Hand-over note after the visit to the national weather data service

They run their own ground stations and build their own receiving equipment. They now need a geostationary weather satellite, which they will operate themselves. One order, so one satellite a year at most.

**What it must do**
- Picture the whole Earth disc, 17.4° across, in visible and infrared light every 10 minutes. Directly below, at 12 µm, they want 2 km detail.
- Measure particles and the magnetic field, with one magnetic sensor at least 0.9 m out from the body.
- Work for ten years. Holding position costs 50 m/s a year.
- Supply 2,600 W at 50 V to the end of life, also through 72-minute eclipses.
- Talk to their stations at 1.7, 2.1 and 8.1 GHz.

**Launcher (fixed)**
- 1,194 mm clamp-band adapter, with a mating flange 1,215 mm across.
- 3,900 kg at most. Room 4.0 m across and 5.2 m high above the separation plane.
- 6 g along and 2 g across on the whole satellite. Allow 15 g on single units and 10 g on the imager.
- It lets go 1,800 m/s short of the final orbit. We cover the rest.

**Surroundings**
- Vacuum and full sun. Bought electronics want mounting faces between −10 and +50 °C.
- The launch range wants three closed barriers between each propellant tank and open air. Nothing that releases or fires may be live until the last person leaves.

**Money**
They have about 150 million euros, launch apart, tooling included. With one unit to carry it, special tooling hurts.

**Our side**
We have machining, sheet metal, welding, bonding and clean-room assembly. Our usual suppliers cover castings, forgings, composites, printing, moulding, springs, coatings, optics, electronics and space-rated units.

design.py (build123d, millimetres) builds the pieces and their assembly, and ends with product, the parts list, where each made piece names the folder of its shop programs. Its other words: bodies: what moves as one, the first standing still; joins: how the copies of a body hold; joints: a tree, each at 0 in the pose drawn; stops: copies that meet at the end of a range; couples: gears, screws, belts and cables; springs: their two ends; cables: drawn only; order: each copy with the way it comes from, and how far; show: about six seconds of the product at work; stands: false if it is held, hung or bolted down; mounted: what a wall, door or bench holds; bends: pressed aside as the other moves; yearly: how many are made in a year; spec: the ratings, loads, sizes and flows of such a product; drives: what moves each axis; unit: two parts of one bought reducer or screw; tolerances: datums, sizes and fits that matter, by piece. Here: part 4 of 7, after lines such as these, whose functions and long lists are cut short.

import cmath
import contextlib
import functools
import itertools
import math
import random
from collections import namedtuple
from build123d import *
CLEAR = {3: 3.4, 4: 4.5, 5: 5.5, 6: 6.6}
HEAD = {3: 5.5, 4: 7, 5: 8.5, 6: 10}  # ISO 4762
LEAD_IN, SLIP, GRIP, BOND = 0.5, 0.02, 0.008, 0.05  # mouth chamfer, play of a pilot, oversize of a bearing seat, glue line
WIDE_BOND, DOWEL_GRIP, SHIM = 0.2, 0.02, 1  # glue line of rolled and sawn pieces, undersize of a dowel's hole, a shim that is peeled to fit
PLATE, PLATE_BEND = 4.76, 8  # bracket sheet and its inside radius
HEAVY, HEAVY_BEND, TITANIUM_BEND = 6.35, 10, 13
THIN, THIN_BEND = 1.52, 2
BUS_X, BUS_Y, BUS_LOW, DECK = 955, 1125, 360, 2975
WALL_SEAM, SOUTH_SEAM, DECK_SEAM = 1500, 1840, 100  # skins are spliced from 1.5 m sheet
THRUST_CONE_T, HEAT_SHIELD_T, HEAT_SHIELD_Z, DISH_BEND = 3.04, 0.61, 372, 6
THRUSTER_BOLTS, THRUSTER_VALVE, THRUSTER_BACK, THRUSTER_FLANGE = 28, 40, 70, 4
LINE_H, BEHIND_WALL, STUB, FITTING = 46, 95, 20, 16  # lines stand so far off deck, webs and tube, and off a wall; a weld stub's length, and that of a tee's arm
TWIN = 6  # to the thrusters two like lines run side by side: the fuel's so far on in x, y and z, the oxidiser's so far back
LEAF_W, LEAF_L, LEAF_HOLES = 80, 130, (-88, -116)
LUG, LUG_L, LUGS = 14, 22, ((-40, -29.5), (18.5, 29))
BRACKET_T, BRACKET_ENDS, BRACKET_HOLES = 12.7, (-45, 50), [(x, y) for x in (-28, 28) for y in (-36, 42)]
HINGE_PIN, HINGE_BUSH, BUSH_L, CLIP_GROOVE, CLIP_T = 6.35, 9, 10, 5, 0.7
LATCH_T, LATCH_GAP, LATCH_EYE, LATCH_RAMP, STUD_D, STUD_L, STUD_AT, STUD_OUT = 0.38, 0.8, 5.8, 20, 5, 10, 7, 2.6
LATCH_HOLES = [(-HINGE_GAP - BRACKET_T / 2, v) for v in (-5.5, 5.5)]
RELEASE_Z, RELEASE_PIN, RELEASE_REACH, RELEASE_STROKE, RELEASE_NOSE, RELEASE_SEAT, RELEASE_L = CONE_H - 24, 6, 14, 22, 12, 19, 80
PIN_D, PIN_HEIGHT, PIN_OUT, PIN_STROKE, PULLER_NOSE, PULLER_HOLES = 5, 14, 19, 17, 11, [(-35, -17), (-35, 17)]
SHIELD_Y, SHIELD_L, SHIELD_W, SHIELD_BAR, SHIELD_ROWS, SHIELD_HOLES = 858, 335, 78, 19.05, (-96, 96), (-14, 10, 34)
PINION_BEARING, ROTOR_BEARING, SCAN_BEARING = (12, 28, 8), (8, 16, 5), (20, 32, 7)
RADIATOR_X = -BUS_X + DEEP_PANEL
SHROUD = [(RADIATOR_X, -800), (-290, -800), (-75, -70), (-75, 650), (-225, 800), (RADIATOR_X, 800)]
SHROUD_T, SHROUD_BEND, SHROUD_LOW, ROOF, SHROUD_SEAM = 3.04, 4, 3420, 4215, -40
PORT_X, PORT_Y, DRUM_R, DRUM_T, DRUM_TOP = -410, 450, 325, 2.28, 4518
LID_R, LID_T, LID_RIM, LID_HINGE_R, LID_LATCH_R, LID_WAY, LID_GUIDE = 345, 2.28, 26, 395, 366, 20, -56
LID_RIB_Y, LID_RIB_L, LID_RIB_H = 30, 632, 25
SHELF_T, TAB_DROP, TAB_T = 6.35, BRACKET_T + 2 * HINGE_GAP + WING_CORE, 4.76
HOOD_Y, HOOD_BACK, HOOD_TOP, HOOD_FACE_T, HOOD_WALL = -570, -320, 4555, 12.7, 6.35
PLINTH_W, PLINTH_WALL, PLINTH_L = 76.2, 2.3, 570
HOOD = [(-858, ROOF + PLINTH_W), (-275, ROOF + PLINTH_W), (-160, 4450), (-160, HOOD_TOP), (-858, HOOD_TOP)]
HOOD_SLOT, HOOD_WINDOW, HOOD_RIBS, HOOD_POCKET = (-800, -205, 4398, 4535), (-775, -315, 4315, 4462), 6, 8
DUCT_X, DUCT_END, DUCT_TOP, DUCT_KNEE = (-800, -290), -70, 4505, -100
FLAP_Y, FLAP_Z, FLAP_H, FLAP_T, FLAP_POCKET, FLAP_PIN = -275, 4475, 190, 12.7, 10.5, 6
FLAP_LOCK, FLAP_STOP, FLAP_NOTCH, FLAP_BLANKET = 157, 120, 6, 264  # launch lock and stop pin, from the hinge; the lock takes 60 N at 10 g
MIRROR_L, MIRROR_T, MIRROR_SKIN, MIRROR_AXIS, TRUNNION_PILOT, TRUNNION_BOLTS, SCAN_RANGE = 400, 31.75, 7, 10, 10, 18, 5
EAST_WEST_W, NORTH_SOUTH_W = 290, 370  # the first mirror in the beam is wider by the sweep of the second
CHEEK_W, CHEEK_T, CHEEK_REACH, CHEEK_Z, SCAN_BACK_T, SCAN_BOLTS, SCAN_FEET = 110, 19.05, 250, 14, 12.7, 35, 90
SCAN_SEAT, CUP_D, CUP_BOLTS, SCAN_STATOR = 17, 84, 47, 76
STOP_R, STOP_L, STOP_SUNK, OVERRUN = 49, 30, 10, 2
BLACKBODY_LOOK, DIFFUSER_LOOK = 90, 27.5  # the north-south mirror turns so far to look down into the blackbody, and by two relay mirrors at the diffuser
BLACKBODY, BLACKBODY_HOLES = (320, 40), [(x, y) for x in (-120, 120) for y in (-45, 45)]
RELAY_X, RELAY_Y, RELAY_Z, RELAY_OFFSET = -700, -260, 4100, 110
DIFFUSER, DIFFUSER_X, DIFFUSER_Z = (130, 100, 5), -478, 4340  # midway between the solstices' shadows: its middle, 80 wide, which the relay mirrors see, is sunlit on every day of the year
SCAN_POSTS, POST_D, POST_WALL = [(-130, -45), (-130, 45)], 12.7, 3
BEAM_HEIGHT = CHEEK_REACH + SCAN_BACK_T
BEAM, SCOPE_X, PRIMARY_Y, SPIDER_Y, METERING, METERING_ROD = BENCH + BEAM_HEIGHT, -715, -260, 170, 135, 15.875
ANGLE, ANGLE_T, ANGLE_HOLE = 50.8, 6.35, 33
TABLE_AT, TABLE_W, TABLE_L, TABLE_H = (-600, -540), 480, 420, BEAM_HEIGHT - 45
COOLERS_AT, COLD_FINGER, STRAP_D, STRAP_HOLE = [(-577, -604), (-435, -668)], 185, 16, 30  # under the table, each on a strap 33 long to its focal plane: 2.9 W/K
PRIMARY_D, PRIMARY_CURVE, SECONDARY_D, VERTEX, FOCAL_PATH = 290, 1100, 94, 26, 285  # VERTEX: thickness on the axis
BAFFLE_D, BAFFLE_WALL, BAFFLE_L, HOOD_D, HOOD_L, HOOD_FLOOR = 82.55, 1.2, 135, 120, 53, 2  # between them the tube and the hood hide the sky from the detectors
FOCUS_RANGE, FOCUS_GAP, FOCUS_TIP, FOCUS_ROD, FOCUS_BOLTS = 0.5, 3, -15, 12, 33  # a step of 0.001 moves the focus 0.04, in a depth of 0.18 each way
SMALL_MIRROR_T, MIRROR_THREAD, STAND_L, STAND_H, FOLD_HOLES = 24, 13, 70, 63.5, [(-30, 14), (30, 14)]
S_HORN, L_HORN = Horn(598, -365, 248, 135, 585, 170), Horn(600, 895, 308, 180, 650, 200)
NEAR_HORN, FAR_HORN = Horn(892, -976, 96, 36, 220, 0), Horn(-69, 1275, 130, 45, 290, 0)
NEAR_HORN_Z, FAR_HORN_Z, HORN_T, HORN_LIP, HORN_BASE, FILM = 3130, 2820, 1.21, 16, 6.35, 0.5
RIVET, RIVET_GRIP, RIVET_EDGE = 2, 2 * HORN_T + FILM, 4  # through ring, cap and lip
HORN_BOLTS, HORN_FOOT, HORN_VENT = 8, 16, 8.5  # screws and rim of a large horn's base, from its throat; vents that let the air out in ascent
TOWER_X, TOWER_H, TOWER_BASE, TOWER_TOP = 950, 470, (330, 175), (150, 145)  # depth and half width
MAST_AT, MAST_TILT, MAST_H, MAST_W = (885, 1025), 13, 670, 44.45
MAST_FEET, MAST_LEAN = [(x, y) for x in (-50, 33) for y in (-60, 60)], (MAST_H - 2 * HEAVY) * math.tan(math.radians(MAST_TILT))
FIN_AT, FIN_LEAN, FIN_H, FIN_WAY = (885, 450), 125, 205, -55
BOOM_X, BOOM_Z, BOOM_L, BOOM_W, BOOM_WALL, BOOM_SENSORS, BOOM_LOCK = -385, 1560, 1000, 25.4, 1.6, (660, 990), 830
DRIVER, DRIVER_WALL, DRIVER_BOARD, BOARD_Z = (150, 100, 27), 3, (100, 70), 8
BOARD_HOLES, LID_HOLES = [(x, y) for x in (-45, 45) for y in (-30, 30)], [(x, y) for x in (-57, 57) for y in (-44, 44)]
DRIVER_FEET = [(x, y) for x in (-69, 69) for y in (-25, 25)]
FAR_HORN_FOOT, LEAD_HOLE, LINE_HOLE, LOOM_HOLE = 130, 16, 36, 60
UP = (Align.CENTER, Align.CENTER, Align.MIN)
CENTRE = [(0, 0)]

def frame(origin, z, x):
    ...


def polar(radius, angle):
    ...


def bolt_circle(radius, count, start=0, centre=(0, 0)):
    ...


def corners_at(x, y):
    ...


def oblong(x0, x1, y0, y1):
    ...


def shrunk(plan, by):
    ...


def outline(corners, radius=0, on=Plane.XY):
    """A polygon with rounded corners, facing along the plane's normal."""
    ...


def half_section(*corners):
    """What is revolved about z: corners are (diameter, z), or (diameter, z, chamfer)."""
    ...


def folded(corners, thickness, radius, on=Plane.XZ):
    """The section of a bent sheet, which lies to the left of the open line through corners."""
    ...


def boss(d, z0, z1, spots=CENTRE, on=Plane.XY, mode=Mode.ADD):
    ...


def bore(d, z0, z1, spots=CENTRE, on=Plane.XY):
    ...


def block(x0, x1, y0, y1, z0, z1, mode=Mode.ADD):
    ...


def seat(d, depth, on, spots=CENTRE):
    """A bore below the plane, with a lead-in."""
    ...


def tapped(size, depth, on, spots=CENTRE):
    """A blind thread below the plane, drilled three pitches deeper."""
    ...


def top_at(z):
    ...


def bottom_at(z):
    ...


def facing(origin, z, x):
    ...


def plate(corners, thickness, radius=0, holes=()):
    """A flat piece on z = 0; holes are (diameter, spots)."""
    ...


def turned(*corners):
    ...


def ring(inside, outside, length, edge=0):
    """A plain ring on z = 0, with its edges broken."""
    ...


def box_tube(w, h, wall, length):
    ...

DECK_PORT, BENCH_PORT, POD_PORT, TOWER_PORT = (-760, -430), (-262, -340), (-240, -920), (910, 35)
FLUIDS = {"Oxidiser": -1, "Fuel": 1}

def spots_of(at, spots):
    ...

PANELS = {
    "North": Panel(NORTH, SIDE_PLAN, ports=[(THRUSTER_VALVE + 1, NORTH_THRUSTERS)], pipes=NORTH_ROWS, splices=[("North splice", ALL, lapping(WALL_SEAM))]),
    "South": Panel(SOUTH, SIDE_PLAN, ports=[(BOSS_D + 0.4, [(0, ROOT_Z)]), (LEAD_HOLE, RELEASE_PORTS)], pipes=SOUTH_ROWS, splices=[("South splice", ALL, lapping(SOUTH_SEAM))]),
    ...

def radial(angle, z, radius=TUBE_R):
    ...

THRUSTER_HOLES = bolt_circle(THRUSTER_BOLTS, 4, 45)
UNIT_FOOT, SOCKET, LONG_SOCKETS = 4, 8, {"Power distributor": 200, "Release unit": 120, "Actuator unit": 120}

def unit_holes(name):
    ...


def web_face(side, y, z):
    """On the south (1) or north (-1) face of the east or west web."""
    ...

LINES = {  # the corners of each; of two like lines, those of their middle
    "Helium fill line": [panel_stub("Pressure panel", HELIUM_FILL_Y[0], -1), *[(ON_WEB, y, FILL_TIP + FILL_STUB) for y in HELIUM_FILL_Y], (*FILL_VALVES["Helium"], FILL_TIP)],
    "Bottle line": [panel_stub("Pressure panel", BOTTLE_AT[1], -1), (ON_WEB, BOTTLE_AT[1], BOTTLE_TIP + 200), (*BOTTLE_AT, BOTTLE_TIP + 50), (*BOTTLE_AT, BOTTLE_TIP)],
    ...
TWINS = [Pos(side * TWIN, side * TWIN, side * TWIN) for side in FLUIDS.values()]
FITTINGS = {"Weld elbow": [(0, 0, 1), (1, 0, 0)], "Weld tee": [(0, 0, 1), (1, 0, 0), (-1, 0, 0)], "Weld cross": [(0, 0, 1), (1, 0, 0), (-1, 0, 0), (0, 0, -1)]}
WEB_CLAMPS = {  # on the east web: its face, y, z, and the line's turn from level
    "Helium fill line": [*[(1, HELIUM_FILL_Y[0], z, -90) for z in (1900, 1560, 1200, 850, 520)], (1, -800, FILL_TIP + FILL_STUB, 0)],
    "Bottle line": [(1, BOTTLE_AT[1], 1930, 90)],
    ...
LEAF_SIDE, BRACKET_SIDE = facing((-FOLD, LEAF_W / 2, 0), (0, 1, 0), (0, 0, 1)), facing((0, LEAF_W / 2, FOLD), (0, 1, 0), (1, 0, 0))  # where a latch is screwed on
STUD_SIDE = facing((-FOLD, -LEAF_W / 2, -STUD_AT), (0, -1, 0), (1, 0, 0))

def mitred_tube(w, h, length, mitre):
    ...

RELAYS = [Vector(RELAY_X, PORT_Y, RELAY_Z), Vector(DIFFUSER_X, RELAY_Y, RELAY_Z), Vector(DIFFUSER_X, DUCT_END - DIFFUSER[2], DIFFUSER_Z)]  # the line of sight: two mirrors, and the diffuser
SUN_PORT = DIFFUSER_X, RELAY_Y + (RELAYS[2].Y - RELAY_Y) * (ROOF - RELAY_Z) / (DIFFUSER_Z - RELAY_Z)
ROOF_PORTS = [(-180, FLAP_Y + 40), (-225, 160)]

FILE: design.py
def make_imager_roof():
    with BuildPart() as part:
        with BuildSketch() as plan:
            add(outline(SHROUD))
            fillet(plan.vertices().filter_by(lambda v: v.X > RADIATOR_X + 1), SHROUD_BEND + SHROUD_T)
        extrude(amount=SHROUD_T)
        for d, spots in ((600, [(PORT_X, PORT_Y)]), (130, [SUN_PORT]), (LEAD_HOLE, ROOF_PORTS)):
            bore(d, 0, SHROUD_T, spots)
    return part.part


ROOF_BAR_HOLES = (-600, -200, 200, 600)


def make_roof_bar():
    with BuildPart() as part:
        block(0, SHIELD_BAR, -700, 700, -SHIELD_BAR / 2, SHIELD_BAR / 2)
        bore(5, 0, SHIELD_BAR, [(y, 0) for y in ROOF_BAR_HOLES], Plane.YZ)
    return part.part


TIE_MOUNTS = [(-33, 4375), (-27, 4380), (-19, 4390), (-19, 4310), (-2, 4295)]  # for the latch's lead: angle and height


def make_tie_mount():  # the drum's axis runs along x
    with BuildPart() as part:
        extrude(outline(corners_at(14, 11), 4, top_at(-1)), 3)
        bore(2 * DRUM_R, -20, 20, [(0, -DRUM_R)], Plane.YZ)
    return part.part


def make_drum():
    return ring(2 * (DRUM_R - DRUM_T), 2 * DRUM_R, DRUM_TOP - ROOF)


def make_lid():  # its latch lobe is on +x
    with BuildPart() as part:
        with BuildSketch():
            Circle(LID_R)
            with Locations((LID_R, 0)):
                RectangleRounded(2 * (LID_LATCH_R - LID_R + 18), 110, 15)
        extrude(amount=LID_T)
        bore(CLEAR[5], 0, LID_T, [(-LID_HINGE_R - z, 0) for z in LEAF_HOLES])
        bore(CLEAR[4], 0, LID_T, [(LID_LATCH_R + x, y) for y, x in TAB_HOLES])
    return part.part


def make_lid_rim():
    return ring(2 * (LID_R - 3 - THIN), 2 * (LID_R - 3), LID_RIM)


def make_lid_rib():  # two run under the lid, from its hinge to its latch
    half = LID_RIB_L / 2
    return plate([(-half, 0), (half, 0), (half, 8), (0, LID_RIB_H), (-half, LID_RIB_H)], PLATE, 1)


def make_lid_guide():  # welded to the drum at x = 0; it centres the lid's rim
    with BuildPart() as part:
        out = LID_R - DRUM_R + 1
        extrude(folded([(out + THIN, 4), (out + THIN, -LID_RIM - 6), (THIN, -LID_RIM - 6), (THIN, -LID_RIM - 42)][::-1], THIN, THIN_BEND), 17, both=True)
    return part.part


def shelf(reach, half, holes, size):
    """Welded to the drum, whose axis is the origin."""
    with BuildPart() as part:
        extrude(outline(oblong(DRUM_R - 30, reach, -half, half), 6), -SHELF_T)
        bore(2 * DRUM_R, -SHELF_T, 0)
        bore(size, -SHELF_T, 0, holes)
    return part.part


def make_hinge_shelf():
    return shelf(LID_HINGE_R + 54, 46, [(LID_HINGE_R + y, x) for x, y in BRACKET_HOLES], 5)


def make_latch_shelf():
    return shelf(LID_LATCH_R + 28, 66, [(LID_LATCH_R + y, x) for x, y in PULLER_HOLES], 4)


TAB_HOLES = [(16, 0), (27, 0)]


def make_latch_tab():  # hangs from z = 0, across the pin of a puller
    with BuildPart() as part:
        extrude(folded([(35, 0), (-TAB_T / 2, 0), (-TAB_T / 2, -TAB_DROP)], TAB_T, PLATE_BEND), 10, both=True)
        bore(LATCH_EYE, -TAB_T, TAB_T, [(0, PIN_HEIGHT - TAB_DROP)], Plane.YZ)
        bore(4, -TAB_T, 0, TAB_HOLES)
    return part.part


HOOD_FRONT = facing((0, HOOD_Y, 0), (0, -1, 0), (1, 0, 0))
HOOD_SCREWS = {"left": (4350, 4510), "top": (-760, -510, -260), "right": (4480, 4530)}
STIFFENER, STIFFENER_AT, STIFFENER_SCREWS = (216, 12.7, 6.35), (-440, 4464), [(u, 0) for u in (-90, -30, 30, 90)]  # inside the hood's south side


def hood_pockets():
    """A row of triangles under the slot leaves zigzag ribs."""
    (x0, low), (x1, _), high = HOOD[0], HOOD[1], HOOD_SLOT[2] - 12
    step = (x1 - x0 - 10) / HOOD_RIBS
    points = [(x0 + 14 + k * step / 2, high if k % 2 else low + 8) for k in range(2 * HOOD_RIBS + 2)]
    return [shrunk(list(t) if k % 2 else list(t[::-1]), 3) for k, t in enumerate(zip(points, points[1:], points[2:]))]


def make_hood_face():  # drawn as seen from the front, which is z = 0
    x0, x1, z0, z1 = HOOD_SLOT
    with BuildPart() as part:
        extrude(outline(shrunk(HOOD, THIN), THIN_BEND + 1), -HOOD_FACE_T)
        extrude(outline(oblong(x0, x1, z0, z1), 50), -HOOD_FACE_T, mode=Mode.SUBTRACT)
        for pocket in hood_pockets():
            extrude(outline(pocket, 3.5), -HOOD_POCKET, mode=Mode.SUBTRACT)
        for z in (z0, z0 + 48):
            extrude(outline(oblong(HOOD[0][0] + 18, x0 - 8, z, z + 42), 3.5), -HOOD_POCKET, mode=Mode.SUBTRACT)
        for z in (HOOD[2][1], HOOD[2][1] + 46):
            extrude(outline(oblong(x1 + 6, HOOD[2][0] - 17, z, z + 40), 3.5), -HOOD_POCKET, mode=Mode.SUBTRACT)
        tapped(4, 9, facing((HOOD[0][0] + THIN, 0, -HOOD_FACE_T / 2), (-1, 0, 0), (0, 1, 0)), [(z, 0) for z in HOOD_SCREWS["left"]])
        tapped(4, 9, facing((HOOD[3][0] - THIN, 0, -HOOD_FACE_T / 2), (1, 0, 0), (0, 1, 0)), [(z, 0) for z in HOOD_SCREWS["right"]])
    return part.part


def make_hood_stiffener():
    return plate(corners_at(STIFFENER[0] / 2, STIFFENER[1] / 2), STIFFENER[2], 0, [(3, STIFFENER_SCREWS)])


def make_hood_top():
    return plate(oblong(HOOD[0][0] + THIN, HOOD[3][0] - THIN, HOOD_Y, HOOD_BACK), THIN)


def make_hood_side():  # floor, slope and south side
    with BuildPart() as part:
        extrude(folded([(HOOD[0][0] + THIN, HOOD[0][1]), *HOOD[1:4]], THIN, THIN_BEND, HOOD_FRONT), HOOD_BACK - HOOD_Y, dir=(0, 1, 0))
        bore(CLEAR[4], -THIN, 0, [(HOOD_Y + HOOD_FACE_T / 2, z) for z in HOOD_SCREWS["right"]], Plane.YZ.offset(HOOD[3][0]))
        bore(CLEAR[3], -THIN, 0, [(STIFFENER_AT[0] + u, STIFFENER_AT[1]) for u, _ in STIFFENER_SCREWS], Plane.YZ.offset(HOOD[3][0]))
    return part.part


def make_hood_wing():  # the north side, which runs on forward as a sun shade, and turns in at its lip and its foot
    x, low, front, tip, lip = HOOD[0][0], ROOF + 40, -765, -855, 30
    with BuildPart() as part:
        extrude(folded([(x, HOOD_BACK), (x, tip), (x + 150, tip)], THIN, THIN_BEND, top_at(low)), HOOD_TOP - low, dir=(0, 0, 1))
        extrude(outline([(front + 6, HOOD_TOP), (front + 6, 4375), (tip + 25, 4355), (tip, 4355), (tip, HOOD_TOP)], on=Plane.YZ.offset(x)), 150, mode=Mode.SUBTRACT)
        extrude(folded([(x, front + 10), (x, front), (x + lip, front)], THIN, THIN_BEND, top_at(4385)), HOOD_TOP - 4385, dir=(0, 0, 1))
        extrude(outline([(x + 25, 4355), (x + 150, 4300), (x + 150, 4355)], on=Plane.XZ.offset(-tip)), 5, both=True, mode=Mode.SUBTRACT)
        bore(CLEAR[4], 0, THIN, [(HOOD_Y + HOOD_FACE_T / 2, z) for z in HOOD_SCREWS["left"]], Plane.YZ.offset(x))
        bore(7, -5, 5, [(x + u, low + 22) for u in (45, 100, 125)], Plane.XZ.offset(-tip))
    return part.part


def make_hood_back():  # its top stands up as a lip
    left, right = HOOD[0][0], HOOD[3][0] + 25
    with BuildPart() as part:
        extrude(outline([(left, ROOF), (HOOD[1][0] + 20, ROOF), (HOOD[1][0] + 20, HOOD[1][1]), (right, HOOD[2][1]), (right, HOOD_TOP + 38), (left, HOOD_TOP + 38)], 2), HOOD_WALL)
        extrude(outline(oblong(*HOOD_WINDOW), 4), HOOD_WALL, mode=Mode.SUBTRACT)
    return part.part


def make_hood_plinth():
    return box_tube(PLINTH_W, PLINTH_W, PLINTH_WALL, PLINTH_L)


DUCT = [(HOOD_BACK + HOOD_WALL, ROOF), (DUCT_END, ROOF), (DUCT_END, DUCT_TOP - DUCT_END + DUCT_KNEE), (DUCT_KNEE, DUCT_TOP), (HOOD_BACK + HOOD_WALL, DUCT_TOP)]
FLAP_MOTOR_HOLES = [(0, -24), (0, 24)]


FLAP_LOCK_AT, FLAP_STOP_AT = (FLAP_Y, FLAP_Z - FLAP_LOCK), (FLAP_Y - FLAP_T / 2 - STUD_D / 2, FLAP_Z - FLAP_STOP)


def make_duct_side():
    return plate(DUCT, HOOD_WALL, THIN_BEND, [(HINGE_BUSH, [(FLAP_Y, FLAP_Z)]), (4, [(FLAP_Y + v, FLAP_Z - 10 + u) for u, v in FLAP_MOTOR_HOLES]),
                                              (RELEASE_NOSE, [FLAP_LOCK_AT]), (STUD_D - DOWEL_GRIP, [FLAP_STOP_AT])])


def make_duct_roof():
    with BuildPart() as part:
        extrude(folded(DUCT[:0:-1], THIN, THIN_BEND, Plane.YZ.offset(DUCT_X[0] - HOOD_WALL / 2)), DUCT_X[1] - DUCT_X[0] + HOOD_WALL, dir=(1, 0, 0))
    return part.part


def make_flap():  # the calibration cover; it turns about x, and one corner is cut back for the nose of its launch lock
    half, low, rim = (DUCT_X[1] - DUCT_X[0]) / 2 - 0.5, 20 - FLAP_H, 12 - FLAP_LOCK
    pitch = (2 * half - FLAP_NOTCH - 6) / 4
    with BuildPart() as part:
        extrude(outline([(-half, low), (half - FLAP_NOTCH, low), (half - FLAP_NOTCH, rim), (half, rim + 16), (half, 12), (-half, 12)], 7, top_at(-FLAP_T / 2)), FLAP_T)
        for x in (6 - half + k * pitch for k in range(4)):
            extrude(outline(oblong(x, x + pitch - 6, rim - 3, -14), 8, top_at(-FLAP_T / 2)), FLAP_POCKET, mode=Mode.SUBTRACT)
        for side in (-1, 1):
            bore(FLAP_PIN - DOWEL_GRIP, half - 20, half, on=facing((0, 0, 0), (side, 0, 0), (0, 1, 0)))
        bore(RELEASE_PIN + 0.2, half - 30, half, [(-FLAP_LOCK, 0)], Plane.YZ)
        bore(4, 0, 12, on=facing((half - 10, 0, 0), (0, 1, 0), (1, 0, 0)))
    return part.part


def make_flap_motor():  # geared stepper; z = 0 is its flange, and its shaft points to -z
    with BuildPart() as part:
        extrude(outline(oblong(-20, 17, -30, 30), 6), 4)
        boss(32, 0, 70)
        bore(FLAP_PIN + 0.05, 0, 20)
        bore(CLEAR[4], 0, 4, [(u - 10, v) for u, v in FLAP_MOTOR_HOLES])
    return part.part


def make_flap_motor_shaft():
    with BuildPart() as part:
        boss(FLAP_PIN - DOWEL_GRIP - SLIP, -HOOD_WALL - 18, 19.9)
        block(FLAP_PIN / 2 - 0.5, FLAP_PIN, -3, 3, -HOOD_WALL - 18, -HOOD_WALL - 2, Mode.SUBTRACT)
    return part.part


def make_diffuser():
    return plate(corners_at(DIFFUSER[0] / 2, DIFFUSER[1] / 2), DIFFUSER[2], 4)


def relay(k):
    """The back of the k-th relay mirror, with x level toward its face; and how far the face looks up."""
    across, up = polar(1, 90 + 2 * DIFFUSER_LOOK)
    before = (RELAYS[0] - RELAYS[1]).normalized() if k else Vector(-across, 0, -up)
    normal = (before + (RELAYS[k + 1] - RELAYS[k]).normalized()).normalized()
    return frame(RELAYS[k] - normal * SMALL_MIRROR_T, (0, 0, 1), (normal.X, normal.Y, 0)), math.degrees(math.asin(normal.Z))


def relay_face(tilt):
    run, rise = polar(1, tilt)
    return facing((0, 0, 0), (run, 0, rise), (0, 1, 0))


def relay_bracket(k, offset):
    """Hangs from the roof; its foot lies offset to one side, clear of the Earth port."""
    place, tilt = relay(k)
    top, (run, rise), half = ROOF - SHROUD_T - place.position.Z, polar(1, 90 + tilt), 25
    leg = top / rise
    with BuildPart() as part:
        extrude(folded([(-half * run, -half * rise), (leg * run, top), (leg * run - 60, top)], PLATE, PLATE_BEND, Plane.XZ.offset(-half)), 2 * half + offset)
        for waste in ([(half, half), (half - offset, leg - 40), (half - offset, 2 * leg), (half, 2 * leg)], [(-half, -half), (-half - offset, -half), (-half - offset, leg - 70)]) * bool(offset):
            extrude(outline(waste, on=relay_face(tilt)), 90, both=True, mode=Mode.SUBTRACT)
        bore(CLEAR[6], -PLATE, 0, on=relay_face(tilt))
    return part.part


def make_pick_off_bracket():
    return relay_bracket(0, RELAY_OFFSET)


def make_relay_bracket():
    return relay_bracket(1, 0)


# ---- scanners. A scanner turns about z and stands on its -x side; at each end z runs out from the mirror's edge.
# The flats are stress-relieved after roughing, fly-cut last, then polished and figured to 0.05 um against an interferometer.
def scan_mirror(width):
    """The face is at z = 0; the trunnions' line passes through the centre of mass."""
    a, b, end = MIRROR_L / 2, width / 2, width / 2 - 90
    with BuildPart() as part:
        extrude(outline([(-a, -end), (-65, -b), (65, -b), (a, -end), (a, end), (65, b), (-65, b), (-a, end)], 25), -MIRROR_T)
        for sx, sy in corners_at(1, 1):
            for pocket in ([(3, 3), (62, 3), (62, b - 22), (3, b - 22)], [(68, 3), (a - 7, 3), (a - 7, end - 4), (68, b - 10)]):
                extrude(outline([(sx * x, sy * y) for x, y in pocket], 8, top_at(-MIRROR_T)), MIRROR_T - MIRROR_SKIN, mode=Mode.SUBTRACT)
        for side in (-1, 1):
            edge = facing((0, side * b, -MIRROR_AXIS), (0, side, 0), (1, 0, 0))
            bore(TRUNNION_PILOT, -9, 0, on=edge)
            tapped(5, 12, edge, bolt_circle(TRUNNION_BOLTS, 2))
    return part.part


def make_east_west_scan_mirror():
    return scan_mirror(EAST_WEST_W)


def make_north_south_scan_mirror():
    return scan_mirror(NORTH_SOUTH_W)


SCAN_ROTOR = SCAN_SEAT + 2 * SCAN_BEARING[2]
SCAN_NUT, CHEEK_OUT = SCAN_ROTOR + 24, CHEEK_Z + CHEEK_T
CUP_END, CUP_LEAD = SCAN_NUT + 19, 28


def make_trunnion():
    with BuildPart() as part:
        revolve(half_section((0, -6), (TRUNNION_PILOT - SLIP, -6, LEAD_IN), (TRUNNION_PILOT - SLIP, 0), (48, 0, LEAD_IN), (48, 6, LEAD_IN), (23, 6), (23, SCAN_SEAT), (20 + GRIP, SCAN_SEAT), (20 + GRIP, SCAN_NUT - 1), (18.4, SCAN_NUT - 1),
                             (18.4, SCAN_NUT + 1), (20, SCAN_NUT + 1), (20, SCAN_NUT + 12, 0.8), (0, SCAN_NUT + 12)), Axis.Z)
        bore(CLEAR[5], 0, 6, bolt_circle(TRUNNION_BOLTS, 2))
    return part.part


STOP_SPREAD = math.degrees(math.acos((MIRROR_T - MIRROR_AXIS + STUD_D / 2) / STOP_R)) - SCAN_RANGE - OVERRUN
# pins behind a mirror keep it, without power, off the other one: both scanners have the first, the east-west one the second, the north-south one the third
SCAN_STOPS = [polar(STOP_R, 135 + angle) for angle in (-STOP_SPREAD, STOP_SPREAD, STOP_SPREAD + SCAN_RANGE - BLACKBODY_LOOK)]


def make_scan_cheek():
    with BuildPart() as part:
        with BuildSketch(top_at(CHEEK_Z)):
            Circle(CHEEK_W / 2)
            Rectangle(CHEEK_REACH, CHEEK_W, align=(Align.MAX, Align.CENTER))
            with Locations((-145, 0)):
                RectangleRounded(150, 70, 15, mode=Mode.SUBTRACT)
        extrude(amount=CHEEK_T)
        bore(28, CHEEK_Z, CHEEK_OUT)
        bore(CUP_D, SCAN_ROTOR, CHEEK_OUT)
        seat(SCAN_BEARING[1] - GRIP, 2 * SCAN_BEARING[2], top_at(SCAN_ROTOR))
        bore(4, CHEEK_Z, CHEEK_OUT, bolt_circle(CUP_BOLTS, 4, 45))
        bore(CLEAR[6], CHEEK_Z, CHEEK_OUT, SCAN_POSTS)
        bore(STUD_D - DOWEL_GRIP, CHEEK_Z, CHEEK_OUT, SCAN_STOPS)
        tapped(6, 14, facing((-CHEEK_REACH, 0, CHEEK_Z + CHEEK_T / 2), (-1, 0, 0), (0, 1, 0)), bolt_circle(SCAN_BOLTS, 2))
    return part.part


def cheek_screws(width):
    return corners_at(width / 2 + CHEEK_Z + CHEEK_T / 2, SCAN_BOLTS)


def scan_feet(width):
    return corners_at(width / 2 + SCAN_FEET, SCAN_BOLTS)


def scan_base(width, length, more=()):
    """Its underside is up."""
    with BuildPart() as part:
        extrude(outline(corners_at(length / 2, CHEEK_W / 2), 4), SCAN_BACK_T)
        extrude(outline(corners_at(width / 2 - 15, 35), 15), SCAN_BACK_T, mode=Mode.SUBTRACT)
        bore(CLEAR[6], 0, SCAN_BACK_T, [*cheek_screws(width), *scan_feet(width), *more])
        bore(11, SCAN_BACK_T - 6.5, SCAN_BACK_T, [*cheek_screws(width), *more])
    return part.part


def make_east_west_scan_base():  # stands on end
    return scan_base(EAST_WEST_W, 2 * BEAM_HEIGHT)


def make_north_south_scan_base():
    return scan_base(NORTH_SOUTH_W, NORTH_SOUTH_W + 2 * (SCAN_FEET + 15), BLACKBODY_HOLES)


def make_blackbody():  # lies under the north-south mirror, with its V-grooves up and its socket on -y
    (side, height), grooves = BLACKBODY, 24
    pitch = (side - 8) / grooves
    with BuildPart() as part:
        Box(side, side, height, align=UP)
        block(-25, 25, -side / 2 - SOCKET, 0, 6, 24)
        with BuildSketch(Plane.YZ):
            with Locations((0, height)), GridLocations(pitch, 0, grooves, 1):
                Polygon((0.2 - pitch / 2, 0), (0, -15), (pitch / 2 - 0.2, 0), align=None)
        extrude(amount=side / 2 - 4, both=True, mode=Mode.SUBTRACT)
        bore(6, 0, 12, BLACKBODY_HOLES)
    return part.part


POST_L = BEAM_HEIGHT - EAST_WEST_W / 2 - CHEEK_OUT - SHIM


def make_scan_post():  # under the lower cheek of the upright scanner
    return ring(POST_D - 2 * POST_WALL, POST_D, POST_L)


def make_scan_cup():  # houses the motor at one end, the encoder at the other
    with BuildPart() as part:
        revolve(half_section((SCAN_STATOR, SCAN_ROTOR + 0.3, LEAD_IN), (CUP_D - SLIP, SCAN_ROTOR + 0.3, LEAD_IN), (CUP_D - SLIP, CHEEK_OUT), (104, CHEEK_OUT, LEAD_IN), (104, CHEEK_OUT + 5, LEAD_IN),
                             (CUP_D, CHEEK_OUT + 5), (CUP_D, CUP_END, 1), (12, CUP_END, 0.3), (12, CUP_END - 3), (66, CUP_END - 3), (66, SCAN_NUT - 1), (SCAN_STATOR, SCAN_NUT - 1)), Axis.Z)
        bore(CLEAR[4], CHEEK_OUT, CHEEK_OUT + 5, bolt_circle(CUP_BOLTS, 4, 45))
        bore(5, CUP_END - 3, CUP_END, [(CUP_LEAD, 0)])
    return part.part


def make_scan_stator():
    return ring(47, SCAN_STATOR - 2 * SLIP, 19, LEAD_IN)


def make_scan_rotor():
    return turned((20 + SLIP, 0, 0.4), (23.5, 0), (23.5, 4), (46, 4), (46, 24), (20 + SLIP, 24, 0.4))


def make_scan_reader():
    return ring(40, SCAN_STATOR - 2 * SLIP, 14, LEAD_IN)


def make_scan_disc():
    return turned((20 + SLIP, 0, 0.4), (23.5, 0), (23.5, 4), (64, 4), (64, 8), (30, 8), (30, 24), (20 + SLIP, 24, 0.4))


def angle_feet(length):
    return [(ANGLE_HOLE, side * (length / 2 - 15)) for side in (-1, 1)]


def angle_bracket(length, upright, holes, size):
    """A length of stock angle along z: it stands on its y = 0 leg, and carries on its x = 0 leg."""
    with BuildPart() as part:
        block(0, ANGLE, 0, ANGLE_T, -length / 2, length / 2)
        block(0, ANGLE_T, 0, upright, -length / 2, length / 2)
        bore(size, 0, ANGLE_T, holes, Plane.YZ)
        bore(CLEAR[6], -ANGLE_T, 0, angle_feet(length), Plane.XZ)
    return part.part


def make_scan_foot():
    return angle_bracket(CHEEK_W, ANGLE, [(BEAM_HEIGHT - EAST_WEST_W / 2 - SCAN_FEET, side * SCAN_BOLTS) for side in (-1, 1)], 6)


def make_mirror_stand():
    return angle_bracket(STAND_L, STAND_H, [(BEAM_HEIGHT - TABLE_H, 0)], CLEAR[6])


# ---- telescope
BULKHEAD_FEET, PRIMARY_BOLTS = [(-80, -38), (80, -38)], 90


def bulkhead():
    """Upright on y = 0 with its foot toward -y; the optical axis is at BEAM_HEIGHT."""
    half = METERING + 22
    extrude(folded([(-56, 0), (0, 0), (0, BEAM_HEIGHT + half)], HEAVY, HEAVY_BEND, Plane.YZ), half, both=True)
    bore(CLEAR[6], 0, HEAVY, BULKHEAD_FEET)
    face = facing((0, 0, BEAM_HEIGHT), (0, -1, 0), (1, 0, 0))
    bore(CLEAR[6], 0, HEAVY, corners_at(METERING, METERING), face)
    return face


def make_primary_bulkhead():
    with BuildPart() as part:
        face = bulkhead()
        bore(BAFFLE_D + WIDE_BOND, 0, HEAVY, on=face)
        bore(CLEAR[6], 0, HEAVY, bolt_circle(PRIMARY_BOLTS, 3, 90), face)
    return part.part


def make_spider():
    with BuildPart() as part:
        face = bulkhead()
        with BuildSketch(face):
            Circle(142)
            Circle(FOCUS_BOLTS + 12, mode=Mode.SUBTRACT)
            with PolarLocations(0, 3, 90):
                Rectangle(150, 8, align=(Align.MIN, Align.CENTER), mode=Mode.SUBTRACT)
        extrude(amount=HEAVY, mode=Mode.SUBTRACT)
        bore(FOCUS_ROD + 2, 0, HEAVY, on=face)
        bore(6, 0, HEAVY, bolt_circle(FOCUS_BOLTS, 3, 90), face)
    return part.part


def make_metering_rod():
    with BuildPart() as part:
        boss(METERING_ROD, 0, SPIDER_Y - PRIMARY_Y)
        tapped(6, 14, top_at(SPIDER_Y - PRIMARY_Y))
        tapped(6, 14, bottom_at(0))
    return part.part


def conic_sag(r, curve, conic):
    return r ** 2 / curve / (1 + math.sqrt(1 - (1 + conic) * (r / curve) ** 2))


def mirror_section(d, curve, conic, hole=0):
    """Back on z = 0; the face is a conic, hollow to a positive radius of curve on the axis."""
    face = [(r, VERTEX + conic_sag(r, curve, conic)) for r in (hole / 2 + (d - hole) / 2 * k / 8 for k in range(9))]
    slopes = [(1, r / curve / math.sqrt(1 - (1 + conic) * (r / curve) ** 2)) for r, _ in (face[0], face[-1])]
    with BuildSketch() as half:
        with BuildLine():
            Polyline(face[-1], (d / 2, 0), (hole / 2, 0), face[0])
            Spline(*face, tangents=slopes)
        make_face()
    return Plane.XZ * half.sketch


def make_primary_mirror():  # a paraboloid: turned, then polished and figured against an interferometer
    with BuildPart() as part:
        revolve(mirror_section(PRIMARY_D, PRIMARY_CURVE, -1, BAFFLE_D + BOND), Axis.Z)
        tapped(6, MIRROR_THREAD, bottom_at(0), bolt_circle(PRIMARY_BOLTS, 3, 270))
    return part.part


def secondary_conic():
    """Radius and conic constant of the hyperboloid whose foci are the primary's focus and the focal planes."""
    vertex = SPIDER_Y - FOCUS_GAP - HOOD_FLOOR - VERTEX
    near = PRIMARY_Y + VERTEX + PRIMARY_CURVE / 2 - vertex
    far = vertex - TABLE_AT[1] - FOLD_AT[1] + TERTIARY_AT[0] - FOLD_AT[0] + FOCAL_PATH
    return 2 * near * far / (near - far), -((far + near) / (far - near)) ** 2


def make_secondary_mirror():  # turned, polished and figured like the primary
    with BuildPart() as part:
        revolve(mirror_section(SECONDARY_D, *secondary_conic()), Axis.Z)
        tapped(6, MIRROR_THREAD, bottom_at(0))
    return part.part


def make_primary_baffle():  # it also centres the primary in the bulkhead
    return ring(BAFFLE_D - 2 * BAFFLE_WALL, BAFFLE_D, BAFFLE_L)


def make_secondary_hood():  # it also centres the secondary on the actuator's rod
    seat = SECONDARY_D + 2 * SLIP
    return turned((6.1, 0), (HOOD_D, 0, LEAD_IN), (HOOD_D, HOOD_L), (HOOD_D - 3, HOOD_L), (HOOD_D - 3, HOOD_FLOOR + 4), (seat, HOOD_FLOOR + 4, LEAD_IN), (seat, HOOD_FLOOR), (6.1, HOOD_FLOOR))


FOCUS_SEAT, FOCUS_COLLAR, FOCUS_END = HEAVY + SHIM, (40, 46), 65  # from the spider's inner face; three shims under the flange tilt the secondary


def make_focus_case():
    with BuildPart() as part:
        boss(2 * FOCUS_BOLTS + 14, FOCUS_SEAT, FOCUS_SEAT + 5)
        boss(40, FOCUS_SEAT, FOCUS_END)
        bore(FOCUS_ROD + 0.04, FOCUS_SEAT, FOCUS_COLLAR[0])
        bore(18.1, FOCUS_COLLAR[0] - FOCUS_RANGE, FOCUS_COLLAR[1] + FOCUS_RANGE)
        bore(CLEAR[6], FOCUS_SEAT, FOCUS_SEAT + 5, bolt_circle(FOCUS_BOLTS, 3, 90))
    return part.part


def make_focus_rod():
    return turned((0, FOCUS_TIP), (6, FOCUS_TIP, 0.6), (6, -FOCUS_GAP), (FOCUS_ROD, -FOCUS_GAP), (FOCUS_ROD, FOCUS_COLLAR[0]), (18, FOCUS_COLLAR[0]), (18, FOCUS_COLLAR[1]), (0, FOCUS_COLLAR[1]))


def make_tertiary_mirror():  # flat
    with BuildPart() as part:
        boss(80, 0, SMALL_MIRROR_T)
        tapped(6, MIRROR_THREAD, bottom_at(0))
    return part.part


def make_fold_mirror():
    with BuildPart() as part:
        block(-45, 45, 0, 25, 0, 80)
        tapped(5, 12, bottom_at(0), [(x, -y) for x, y in FOLD_HOLES])
    return part.part


# what stands on the aft table, from its middle: (x, y, turn)
FOLD_AT, TERTIARY_AT = (SCOPE_X - TABLE_AT[0], 135, 135), (150, 135, 45)
SPLITTERS_AT = [(TERTIARY_AT[0], y, 0) for y in (30, -55)]
FOCAL_PLANES_AT = [(x - FOCAL_PATH + TERTIARY_AT[1] - y, y, 0) for x, y, _ in SPLITTERS_AT] + [(TERTIARY_AT[0], TERTIARY_AT[1] - FOCAL_PATH, 90)]
TABLE_FEET = corners_at(TABLE_W / 2 + 33, TABLE_L / 2 - 30)


def make_aft_table():
    half, under = TABLE_W / 2, TABLE_H - HEAVY
    with BuildPart() as part:
        extrude(folded([(-half - 45, 0), (-half, 0), (-half, under), (half, under), (half, 0), (half + 45, 0)], HEAVY, HEAVY_BEND), TABLE_L / 2, both=True)
        bore(CLEAR[6], 0, HEAVY, TABLE_FEET)
        bore(CLEAR[5], under, TABLE_H, spots_of(FOLD_AT, FOLD_HOLES))
        bore(STRAP_HOLE, under, TABLE_H, [(x - TABLE_AT[0], y - TABLE_AT[1]) for x, y in COOLERS_AT])
        bore(5, under, TABLE_H, [p for at in FOCAL_PLANES_AT for p in spots_of(at, unit_holes("Focal plane"))])
        bore(6, under, TABLE_H, spots_of(TERTIARY_AT, [(SMALL_MIRROR_T + x, y) for x, y in angle_feet(STAND_L)]))
    return part.part


def make_beam_splitter():
    with BuildPart() as part:
        Box(60, 60, 10, align=UP)
        Box(78, 6, 80, rotation=(0, 0, 45), align=UP)
    return part.part


COOLER_HOLES = corners_at(62, 35)


def make_cooler():  # pulse tube: compressor along y, cold finger upright
    with BuildPart() as part:
        extrude(outline(corners_at(70, 55), 6), 6)
        block(-35, 35, -50, 50, 0, 62)
        boss(100, -125, 125, [(0, 62)], Plane.XZ)
        boss(50, 62, 140)
        boss(20, 140, COLD_FINGER)
        bore(CLEAR[5], 0, 6, COOLER_HOLES)
    return part.part


# ================================================================ horns, masts and boom
def flare_line(horn):
    """The inside of a spun horn or flare, from its flat bottom: (radius, z)."""
    depth = horn.flare or horn.height
    return [(horn.throat - 22 if horn.flare else 6, HORN_T), (horn.throat, HORN_T), (horn.mouth - HORN_LIP, depth), (horn.mouth, depth)]


SPIN_BEND = 4


def horn_rivets(horn):
    return bolt_circle(horn.mouth - RIVET_EDGE, 24 if horn.flare else 12)


def spun_horn(horn):
    lip = flare_line(horn)[-1][1]
    with BuildPart() as part:
        revolve(folded(flare_line(horn)[::-1], HORN_T, SPIN_BEND), Axis.Z)
        bore(RIVET + 0.1, lip - HORN_T, lip, horn_rivets(horn))
        if not horn.flare:
            bore(CLEAR[4], 0, HORN_T, bolt_circle(22, 3))
            slope = Vector(horn.mouth - HORN_LIP - horn.throat, 0, horn.height - HORN_T).normalized()
            bore(HORN_VENT, -5, 5, on=Plane(Vector(horn.throat, 0, HORN_T) + slope * 25, z_dir=(slope.Z, 0, -slope.X)))
    return part.part


def horn_barrel(horn):
    with BuildPart() as part:
        add(ring(2 * (horn.throat - 4 - HORN_T), 2 * (horn.throat - 4), horn.height - horn.flare - HORN_BASE))
        for k in range(9):
            bore(HORN_VENT, -5, 5, on=radial(20 + 40 * k, 25, horn.throat - 4))
    return part.part


def horn_base(horn):
    return plate_disc(2 * (horn.throat + HORN_FOOT), HORN_BASE, [(CLEAR[5], bolt_circle(horn.throat + HORN_BOLTS, 4, 45)), (12, CENTRE)])


def plate_disc(d, thickness, holes=()):
    with BuildPart() as part:
        boss(d, 0, thickness)
        for size, spots in holes:
            bore(size, 0, thickness, spots)
    return part.part


def horn_cap(horn):
    return plate_disc(2 * horn.mouth, FILM, [(RIVET + 0.1, horn_rivets(horn))])


def horn_ring(horn):
    return plate_disc(2 * horn.mouth, HORN_T, [(2 * horn.mouth - (36 if horn.flare else 20), CENTRE), (RIVET + 0.1, horn_rivets(horn))])


def make_s_horn_flare():
    return spun_horn(S_HORN)


def make_s_horn_barrel():
    return horn_barrel(S_HORN)


def make_s_horn_base():
    return horn_base(S_HORN)


def make_s_horn_cap():
    return horn_cap(S_HORN)


def make_s_horn_ring():
    return horn_ring(S_HORN)


def make_l_horn_flare():
    return spun_horn(L_HORN)


def make_l_horn_barrel():
    return horn_barrel(L_HORN)


def make_l_horn_base():
    return horn_base(L_HORN)


def make_l_horn_cap():
    return horn_cap(L_HORN)


def make_l_horn_ring():
    return horn_ring(L_HORN)


def make_near_horn():
    return spun_horn(NEAR_HORN)


def make_near_horn_cap():
    return horn_cap(NEAR_HORN)


def make_near_horn_ring():
    return horn_ring(NEAR_HORN)


def make_far_horn():
    return spun_horn(FAR_HORN)


def make_far_horn_cap():
    return horn_cap(FAR_HORN)


def make_far_horn_ring():
    return horn_ring(FAR_HORN)


def make_horn_feed(feed):  # its coaxial line comes in under the floor, and runs up a rib to the probe
    wall = feed.bore / 2
    with BuildPart() as part:
        revolve(half_section((0, -22), (11.8, -22), (11.8, 0), (feed.bore + 3, 0), (feed.bore + 3, feed.length), (feed.bore, feed.length), (feed.bore, 3), (0, 3)), Axis.Z)
        block(-wall - 6, -wall - 0.5, -3, 3, 0, feed.probe_z + 7)
        boss(3, -wall - 1, feed.probe - wall, [(0, feed.probe_z + 3)], Plane.YZ)
    return part.part


NEAR_STAND_FEET, NEAR_STAND_W = [(-83, 0), (83, 0)], 76.2


def near_stand_line():
    top = NEAR_HORN_Z - DECK - PLATE
    return [(-95, 0), (-50, 0), (-50, top), (50, top), (50, 0), (95, 0)]


def make_near_horn_stand():
    top = NEAR_HORN_Z - DECK - PLATE
    with BuildPart() as part:
        extrude(folded(near_stand_line(), PLATE, PLATE_BEND), NEAR_STAND_W / 2, both=True)
        bore(CLEAR[5], 0, PLATE, NEAR_STAND_FEET)
        bore(12, top, top + PLATE)
        bore(4, top, top + PLATE, bolt_circle(22, 3))
        for side in (-1, 1):
            extrude(outline([(side * y, top / 2 + side * z) for y, z in ((-27, -26), (-27, 38), (27, 38))], 5, Plane.YZ), 60, both=True, mode=Mode.SUBTRACT)
    return part.part


FAR_STAND_FEET = [(x, z) for x in (-30, 30) for z in (-40, -FAR_HORN_FOOT + 15)]


def make_far_horn_stand():  # the wall is at x = 0, the horn's seat at z = 0
    reach = FAR_HORN.y - BUS_Y
    with BuildPart() as part:
        extrude(folded([(reach + 48, 0), (0, 0), (0, -FAR_HORN_FOOT)], PLATE, PLATE_BEND), 46, both=True)
        bore(CLEAR[5], 0, PLATE, FAR_STAND_FEET, Plane.YZ)
        bore(16, 0, PLATE, [(0, -50)], Plane.YZ)
        bore(12, -PLATE, 0, [(reach, 0)])
        bore(4, -PLATE, 0, bolt_circle(22, 3, 0, (reach, 0)))
    return part.part

TOWER_FEET, SUN_SENSORS, SENSOR_HOLES = [(-60, -100), (-60, 100), (-220, 0)], [(-45, 330), (45, 330)], [(-16, 0), (16, 0)]


def make_tower_frame():  # its upright is at x = 0, and carries the sun sensors
    (depth, half), top = TOWER_BASE, TOWER_TOP[1]
    with BuildPart() as part:
        extrude(folded([(-depth, 0), (0, 0), (0, TOWER_H)], PLATE, PLATE_BEND), half, both=True)
        for side in (-1, 1):
            extrude(outline([(-35, side * half), (-depth, side * 22), (-depth, side * half)]), PLATE, mode=Mode.SUBTRACT)
            extrude(outline([(side * half, 35), (side * top, TOWER_H), (side * half, TOWER_H)], on=Plane.YZ), -PLATE, mode=Mode.SUBTRACT)
        bore(CLEAR[5], 0, PLATE, TOWER_FEET)
        bore(LEAD_HOLE, 0, PLATE, [(TOWER_PORT[0] - TOWER_X, TOWER_PORT[1])])
        bore(4, -PLATE, 0, [(y + u, z) for y, z in SUN_SENSORS for u, _ in SENSOR_HOLES], Plane.YZ)
        bore(8, -PLATE, 0, SUN_SENSORS, Plane.YZ)
    return part.part


def make_sun_sensor():
    with BuildPart() as part:
        extrude(outline(corners_at(22, 14), 4), 4)
        revolve(half_section((0, 4), (22, 4), (14, 55), (24, 60), (24, 76), (0, 76)), Axis.Z)
        bore(CLEAR[4], 0, 4, SENSOR_HOLES)
    return part.part


POST_FEET = [(-42, -12), (-42, 12)]


def make_fin_post():  # a Z of sheet that leans toward +x, with a level pad on top
    under = FIN_H - HEAVY
    with BuildPart() as part:
        extrude(folded([(-85, 0), (0, 0), (FIN_LEAN - 22, under), (FIN_LEAN + 42, under)], HEAVY, HEAVY_BEND), 24, both=True)
        bore(CLEAR[5], 0, HEAVY, POST_FEET)
        bore(4, under, FIN_H, [(FIN_LEAN + 20, u) for u, _ in SENSOR_HOLES])
        bore(8, under, FIN_H, [(FIN_LEAN + 20, 0)])
    return part.part


MAST_L = math.hypot(MAST_H - 2 * HEAVY, MAST_LEAN)


def make_mast_post():
    return mitred_tube(MAST_W, MAST_W, MAST_L, MAST_TILT)


def make_mast_foot():
    (x0, y0), (x1, y1) = MAST_FEET[0], MAST_FEET[-1]
    return plate(oblong(x0 - 10, x1 + 10, y0 - 10, y1 + 10), HEAVY, 8, [(CLEAR[5], MAST_FEET), (LEAD_HOLE + 2, CENTRE)])


def make_mast_pad():
    return plate(corners_at(28, 28), HEAVY, 5, [(4, SENSOR_HOLES), (12, CENTRE)])


def make_command_antenna():  # S-band, on a mast that leans toward +y
    with BuildPart() as part:
        extrude(outline(corners_at(22, 20), 4), 4)
        with Locations(Pos(0, 0, 14) * Rot(-20, 0, 0)):
            add(turned((0, -10), (20, -10), (20, 40), (64, 50), (30, 270), (46, 275), (30, 330), (0, 330)))
        split(bisect_by=Plane.XY, keep=Keep.TOP)
        boss(20, 4, 10)
        bore(CLEAR[4], 0, 4, SENSOR_HOLES)
    return part.part


BOOM_START = 60
FLUXGATE_HOLES = [(0, -22), (0, 22)]


def make_boom():
    with BuildPart() as part:
        with Locations((0, 0, BOOM_START + BOOM_L / 2)):
            add(box_tube(BOOM_W, BOOM_W, BOOM_WALL, BOOM_L))
        for size, side, heights in ((5, -1, [-z for z in LEAF_HOLES]), (4, -1, [BOOM_LOCK - u for u, _ in TAB_HOLES]), (4, 1, [z + v for z in BOOM_SENSORS for _, v in FLUXGATE_HOLES])):
            wall, spots = facing((0, 0, 0), (side, 0, 0), (0, 0, 1)), [(z, 0) for z in heights]
            bore(CLEAR[size], 0, BOOM_W, spots, wall)
            bore(HEAD[size] + 0.8, -BOOM_W, 0, spots, wall)  # the head passes the other wall
    return part.part


def make_sensor_plate():
    return plate(corners_at(48, 56), PLATE, 5, [(4, FLUXGATE_HOLES), (7, [(20, 0)])])


def make_fluxgate():
    with BuildPart() as part:
        extrude(outline(corners_at(26, 15), 5), 48)
    return part.part


# ================================================================ building it: each copy's place, body and joins, in the order of assembly
PLACES, SCREWS, BODIES, JOINS, ORDER = {}, {}, {"bus": []}, [], []
STEPS, GROUPS = [ORDER], itertools.count(1)
HERE, OVER = Location(), Rot(180, 0, 0)


def spot(place, x=0, y=0, z=0):
    return [round(v, 3) for v in (place * Pos(x, y, z)).position]


def way(place, x=0, y=0, z=0):
    return [round(v, 6) for v in (place * Pos(x, y, z)).position - place.position]


def copy_of(piece, place, on="bus", **joins):
    PLACES.setdefault(piece, []).append(place)
    name = f"{piece}-{len(PLACES[piece])}"
    BODIES.setdefault(on, []).append(name)
    JOINS.extend([name, other, kind] for kind, others in joins.items() for other in ([others] if isinstance(others, str) else others))
    return name


def bring(names, place, move, **more):
    """One step. move, in the frame of place, leads back to where the copies start; it may be several moves, or a word."""
    if isinstance(move, str):
        STEPS[-1].append({"put": names, "in_place": move})
    elif isinstance(move, list):
        STEPS[-1].append({"put": names, "path": [way(place, *leg) for leg in move]})
    else:
        STEPS[-1].append({"put": names, "from": way(place, *Vector(move).normalized()), "travel": Vector(move).length, **more})


def put(piece, place, move=(0, 0, 100), on="bus", **joins):
    name = copy_of(piece, place, on, **joins)
    bring([name], place, move)
    return name


@contextlib.contextmanager
def aside(name, place, move, **more):
    """What is put inside is built on the bench, and goes in as one."""
    name = f"{name} {next(GROUPS)}"
    STEPS.append([])
    yield
    ORDER.append({"group": name, "steps": STEPS.pop()})
    bring(["@" + name], place, move, **more)


def screw(size, length, face, spots=CENTRE, on="bus", clear=2, sideways=()):
    """Cap screws whose heads bear on face."""
    places = [face * Pos(x, y) for x, y in spots]
    SCREWS.setdefault((size, length), []).extend(places)
    bring([copy_of(f"Screw M{size}x{length}", place, on) for place in places], face, [(0, 0, length + clear), *sideways] if sideways else (0, 0, length + clear))


def lifted(place, z):
    return place * Pos(0, 0, z)


def under(place, z=0):
    """Looks the other way from z; x stays, so y is turned round."""
    return place * Pos(0, 0, z) * OVER


def turned_over(spots):
    return [(x, -y) for x, y in spots]


def bearing(name, place, move, outer, inner):
    """outer and inner are each (body, the copy that the ring is pressed to, or nothing if it slides)."""
    bring([copy_of(f"{name} {side} ring", place, body, press=mate) for side, (body, mate) in (("outer", outer), ("inner", inner))], place, move)


Sandwich = namedtuple("Sandwich", "inner core outer")


def sandwich(name, place, *skins, on="bus", inlay=list):
    """inlay puts what is bonded in with the core, and gives the copies that both skins are glued to."""
    panel = PANELS[name]
    inner = [put(piece, place, on=on) for piece in skins]
    for piece, _, _ in panel.splices:
        put(piece, lifted(place, panel.skin), on=on, glue=inner)
    for v in panel.pipes:
        put("Heat pipe", place * Pos(0, v, panel.skin), glue=inner[v > WALL_SEAM])
    core = put(f"{name} core", place, on=on, glue=inner)
    inlaid = inlay() or []
    straps = [put(piece, lifted(place, panel.core), on=on) for piece, _, _ in panel.splices]
    outer = [put(piece, lifted(place, panel.skin + panel.core), on=on, glue=[core, *straps]) for piece in skins]
    JOINS.extend([piece, face[0], "glue"] for piece in inlaid for face in (inner, outer))
    return Sandwich(inner, core, outer)


def mount(name, place, length=16):
    unit = put(name, place)
    screw(5, length, lifted(place, UNIT_FOOT), unit_holes(name))
    return unit


OPEN_ENDS, LAID = [], {}


def weld_ends(name, place, ends):
    """Each end of a line or stub is welded to the one that it meets."""
    for end in (Vector(spot(place, *end)) for end in ends):
        JOINS.extend([name, other, "weld"] for other, at in OPEN_ENDS if (at - end).length < BOND)
        OPEN_ENDS.append((name, end))


def line_copy(piece, place):
    name = copy_of(piece, place)
    if piece in FITTINGS:
        weld_ends(name, place, [Vector(arm) * FITTING for arm in FITTINGS[piece]])
    else:
        LAID[name] = [Vector(spot(place, *corner)) for corner in LINES[piece]]
        weld_ends(name, place, (LINES[piece][0], LINES[piece][-1]))
    return name


def lay(piece, move, place=HERE):
    bring([line_copy(piece, place)], place, move)


def lay_twins(move, *runs):
    """Each run is a line, or (a line or fitting, its place); it is laid for both fluids."""
    for piece, place in ((run, HERE) if isinstance(run, str) else run for run in runs):
        bring([line_copy(piece, twin * place) for twin in TWINS], HERE, move)


def clamp_lines(piece, place, base, height=LINE_H, onward=()):
    def passes(a, b):
        share = min(max((middle - a).dot(b - a) / (b - a).length ** 2, 0), 1)
        return (a + (b - a) * share - middle).length < 2 * TWIN

    middle = Vector(spot(place, z=height))
    aside_by = (0, -{"Line clamp": 15, "Twin clamp": 30, "Tall clamp": 37}[piece], 0)
    put(piece, place, [aside_by, *onward] if onward else aside_by, glue=base, clamp=[name for name, corners in LAID.items() if any(map(passes, corners, corners[1:]))])


def clamp_to_web(*lines):
    for side, y, z, turn in (at for name in lines for at in WEB_CLAMPS[name]):
        clamp_lines("Line clamp", web_face(side, y, z) * Rot(0, 0, turn), WEBS["east"].inner if side > 0 else WEBS["east"].outer, onward=[(0, 0, 1000)])


def mount_thruster(place, shielded=False):
    weld_ends(put("Thruster", place), place, [(side * TWIN, side * TWIN, -THRUSTER_BACK - STUB - side * TWIN) for side in FLUIDS.values()])
    if shielded:
        put("Nozzle shield", lifted(place, THRUSTER_FLANGE), (0, 0, 150))
    screw(4, 10 if shielded else 16, lifted(place, THRUSTER_FLANGE + HEAT_SHIELD_T * shielded), THRUSTER_HOLES)


def mount_driver(place):
    with aside("driver", place, (0, 0, 60)):
        put("Driver case", place)
        put("Driver board", lifted(place, BOARD_Z))
        screw(3, 8, lifted(place, BOARD_Z + 1.6), BOARD_HOLES)
        put("Driver lid", lifted(place, DRIVER[2]))
        screw(3, 8, lifted(place, DRIVER[2] + THIN), LID_HOLES)
    screw(5, 16, lifted(place, UNIT_FOOT), DRIVER_FEET)


Puller = namedtuple("Puller", "at back pair stroke newtons")
PULLERS = {}


def mount_puller(name, place, length):
    """Gives the pin's move that lets a latch tab pass."""
    pair = [copy_of("Pin puller case", place), copy_of("Pin puller pin", place, name)]
    bring(pair, place, (0, 0, 60))
    screw(4, length, lifted(place, 4), PULLER_HOLES)
    PULLERS[name] = Puller(spot(place, z=PIN_HEIGHT), way(place, -1), pair, PIN_STROKE, 300)
    return {pair[1]: way(place, -PIN_STROKE)}


def mount_release(name, axis):
    """Gives the pin's move that lets an eye pass."""
    pair = [copy_of("Release puller case", axis), copy_of("Release puller pin", axis, name)]
    bring(pair, axis, (0, 0, 50))
    PULLERS[name] = Puller(spot(axis), way(axis, z=1), pair, RELEASE_STROKE, 1500)
    return {pair[1]: way(axis, z=RELEASE_STROKE)}


def along_hinge(place, y):
    return place * frame((0, y, 0), (0, 1, 0), (1, 0, 0))


LATCHES = {}


def fit_latch(name, place, side, on):
    """The first half of a hinge takes the latch spring, and the second its stud."""
    pair = LATCHES.setdefault(tuple(spot(place)), [])
    if pair:
        pair.append(put("Latch stud", lifted(place * STUD_SIDE.location, STUD_OUT - STUD_L), (0, 0, 15), on, press=name))
        return
    face = place * side.location
    bring([copy_of("Latch washer", face * Pos(u, v), on) for u, v in LATCH_HOLES], face, (0, 0, 15))
    pair.append(put("Latch spring", lifted(face, LATCH_GAP), (0, 0, 15), on))
    screw(4, 8, lifted(face, LATCH_GAP + LATCH_T), LATCH_HOLES, on)


def leaf(piece, place, move, on):
    with aside("leaf", place, move):
        name = put(piece, place, on=on)
        for y0, y1 in LUGS:
            put("Hinge bush", along_hinge(place, (y0 + y1 - BUSH_L) / 2), (0, 0, math.copysign(15, y0)), on, press=name)
        if not piece.startswith("Cover"):
            fit_latch(name, place, BRACKET_SIDE if piece == "Stop bracket" else LEAF_SIDE, on)
    return name


SPRINGS = []
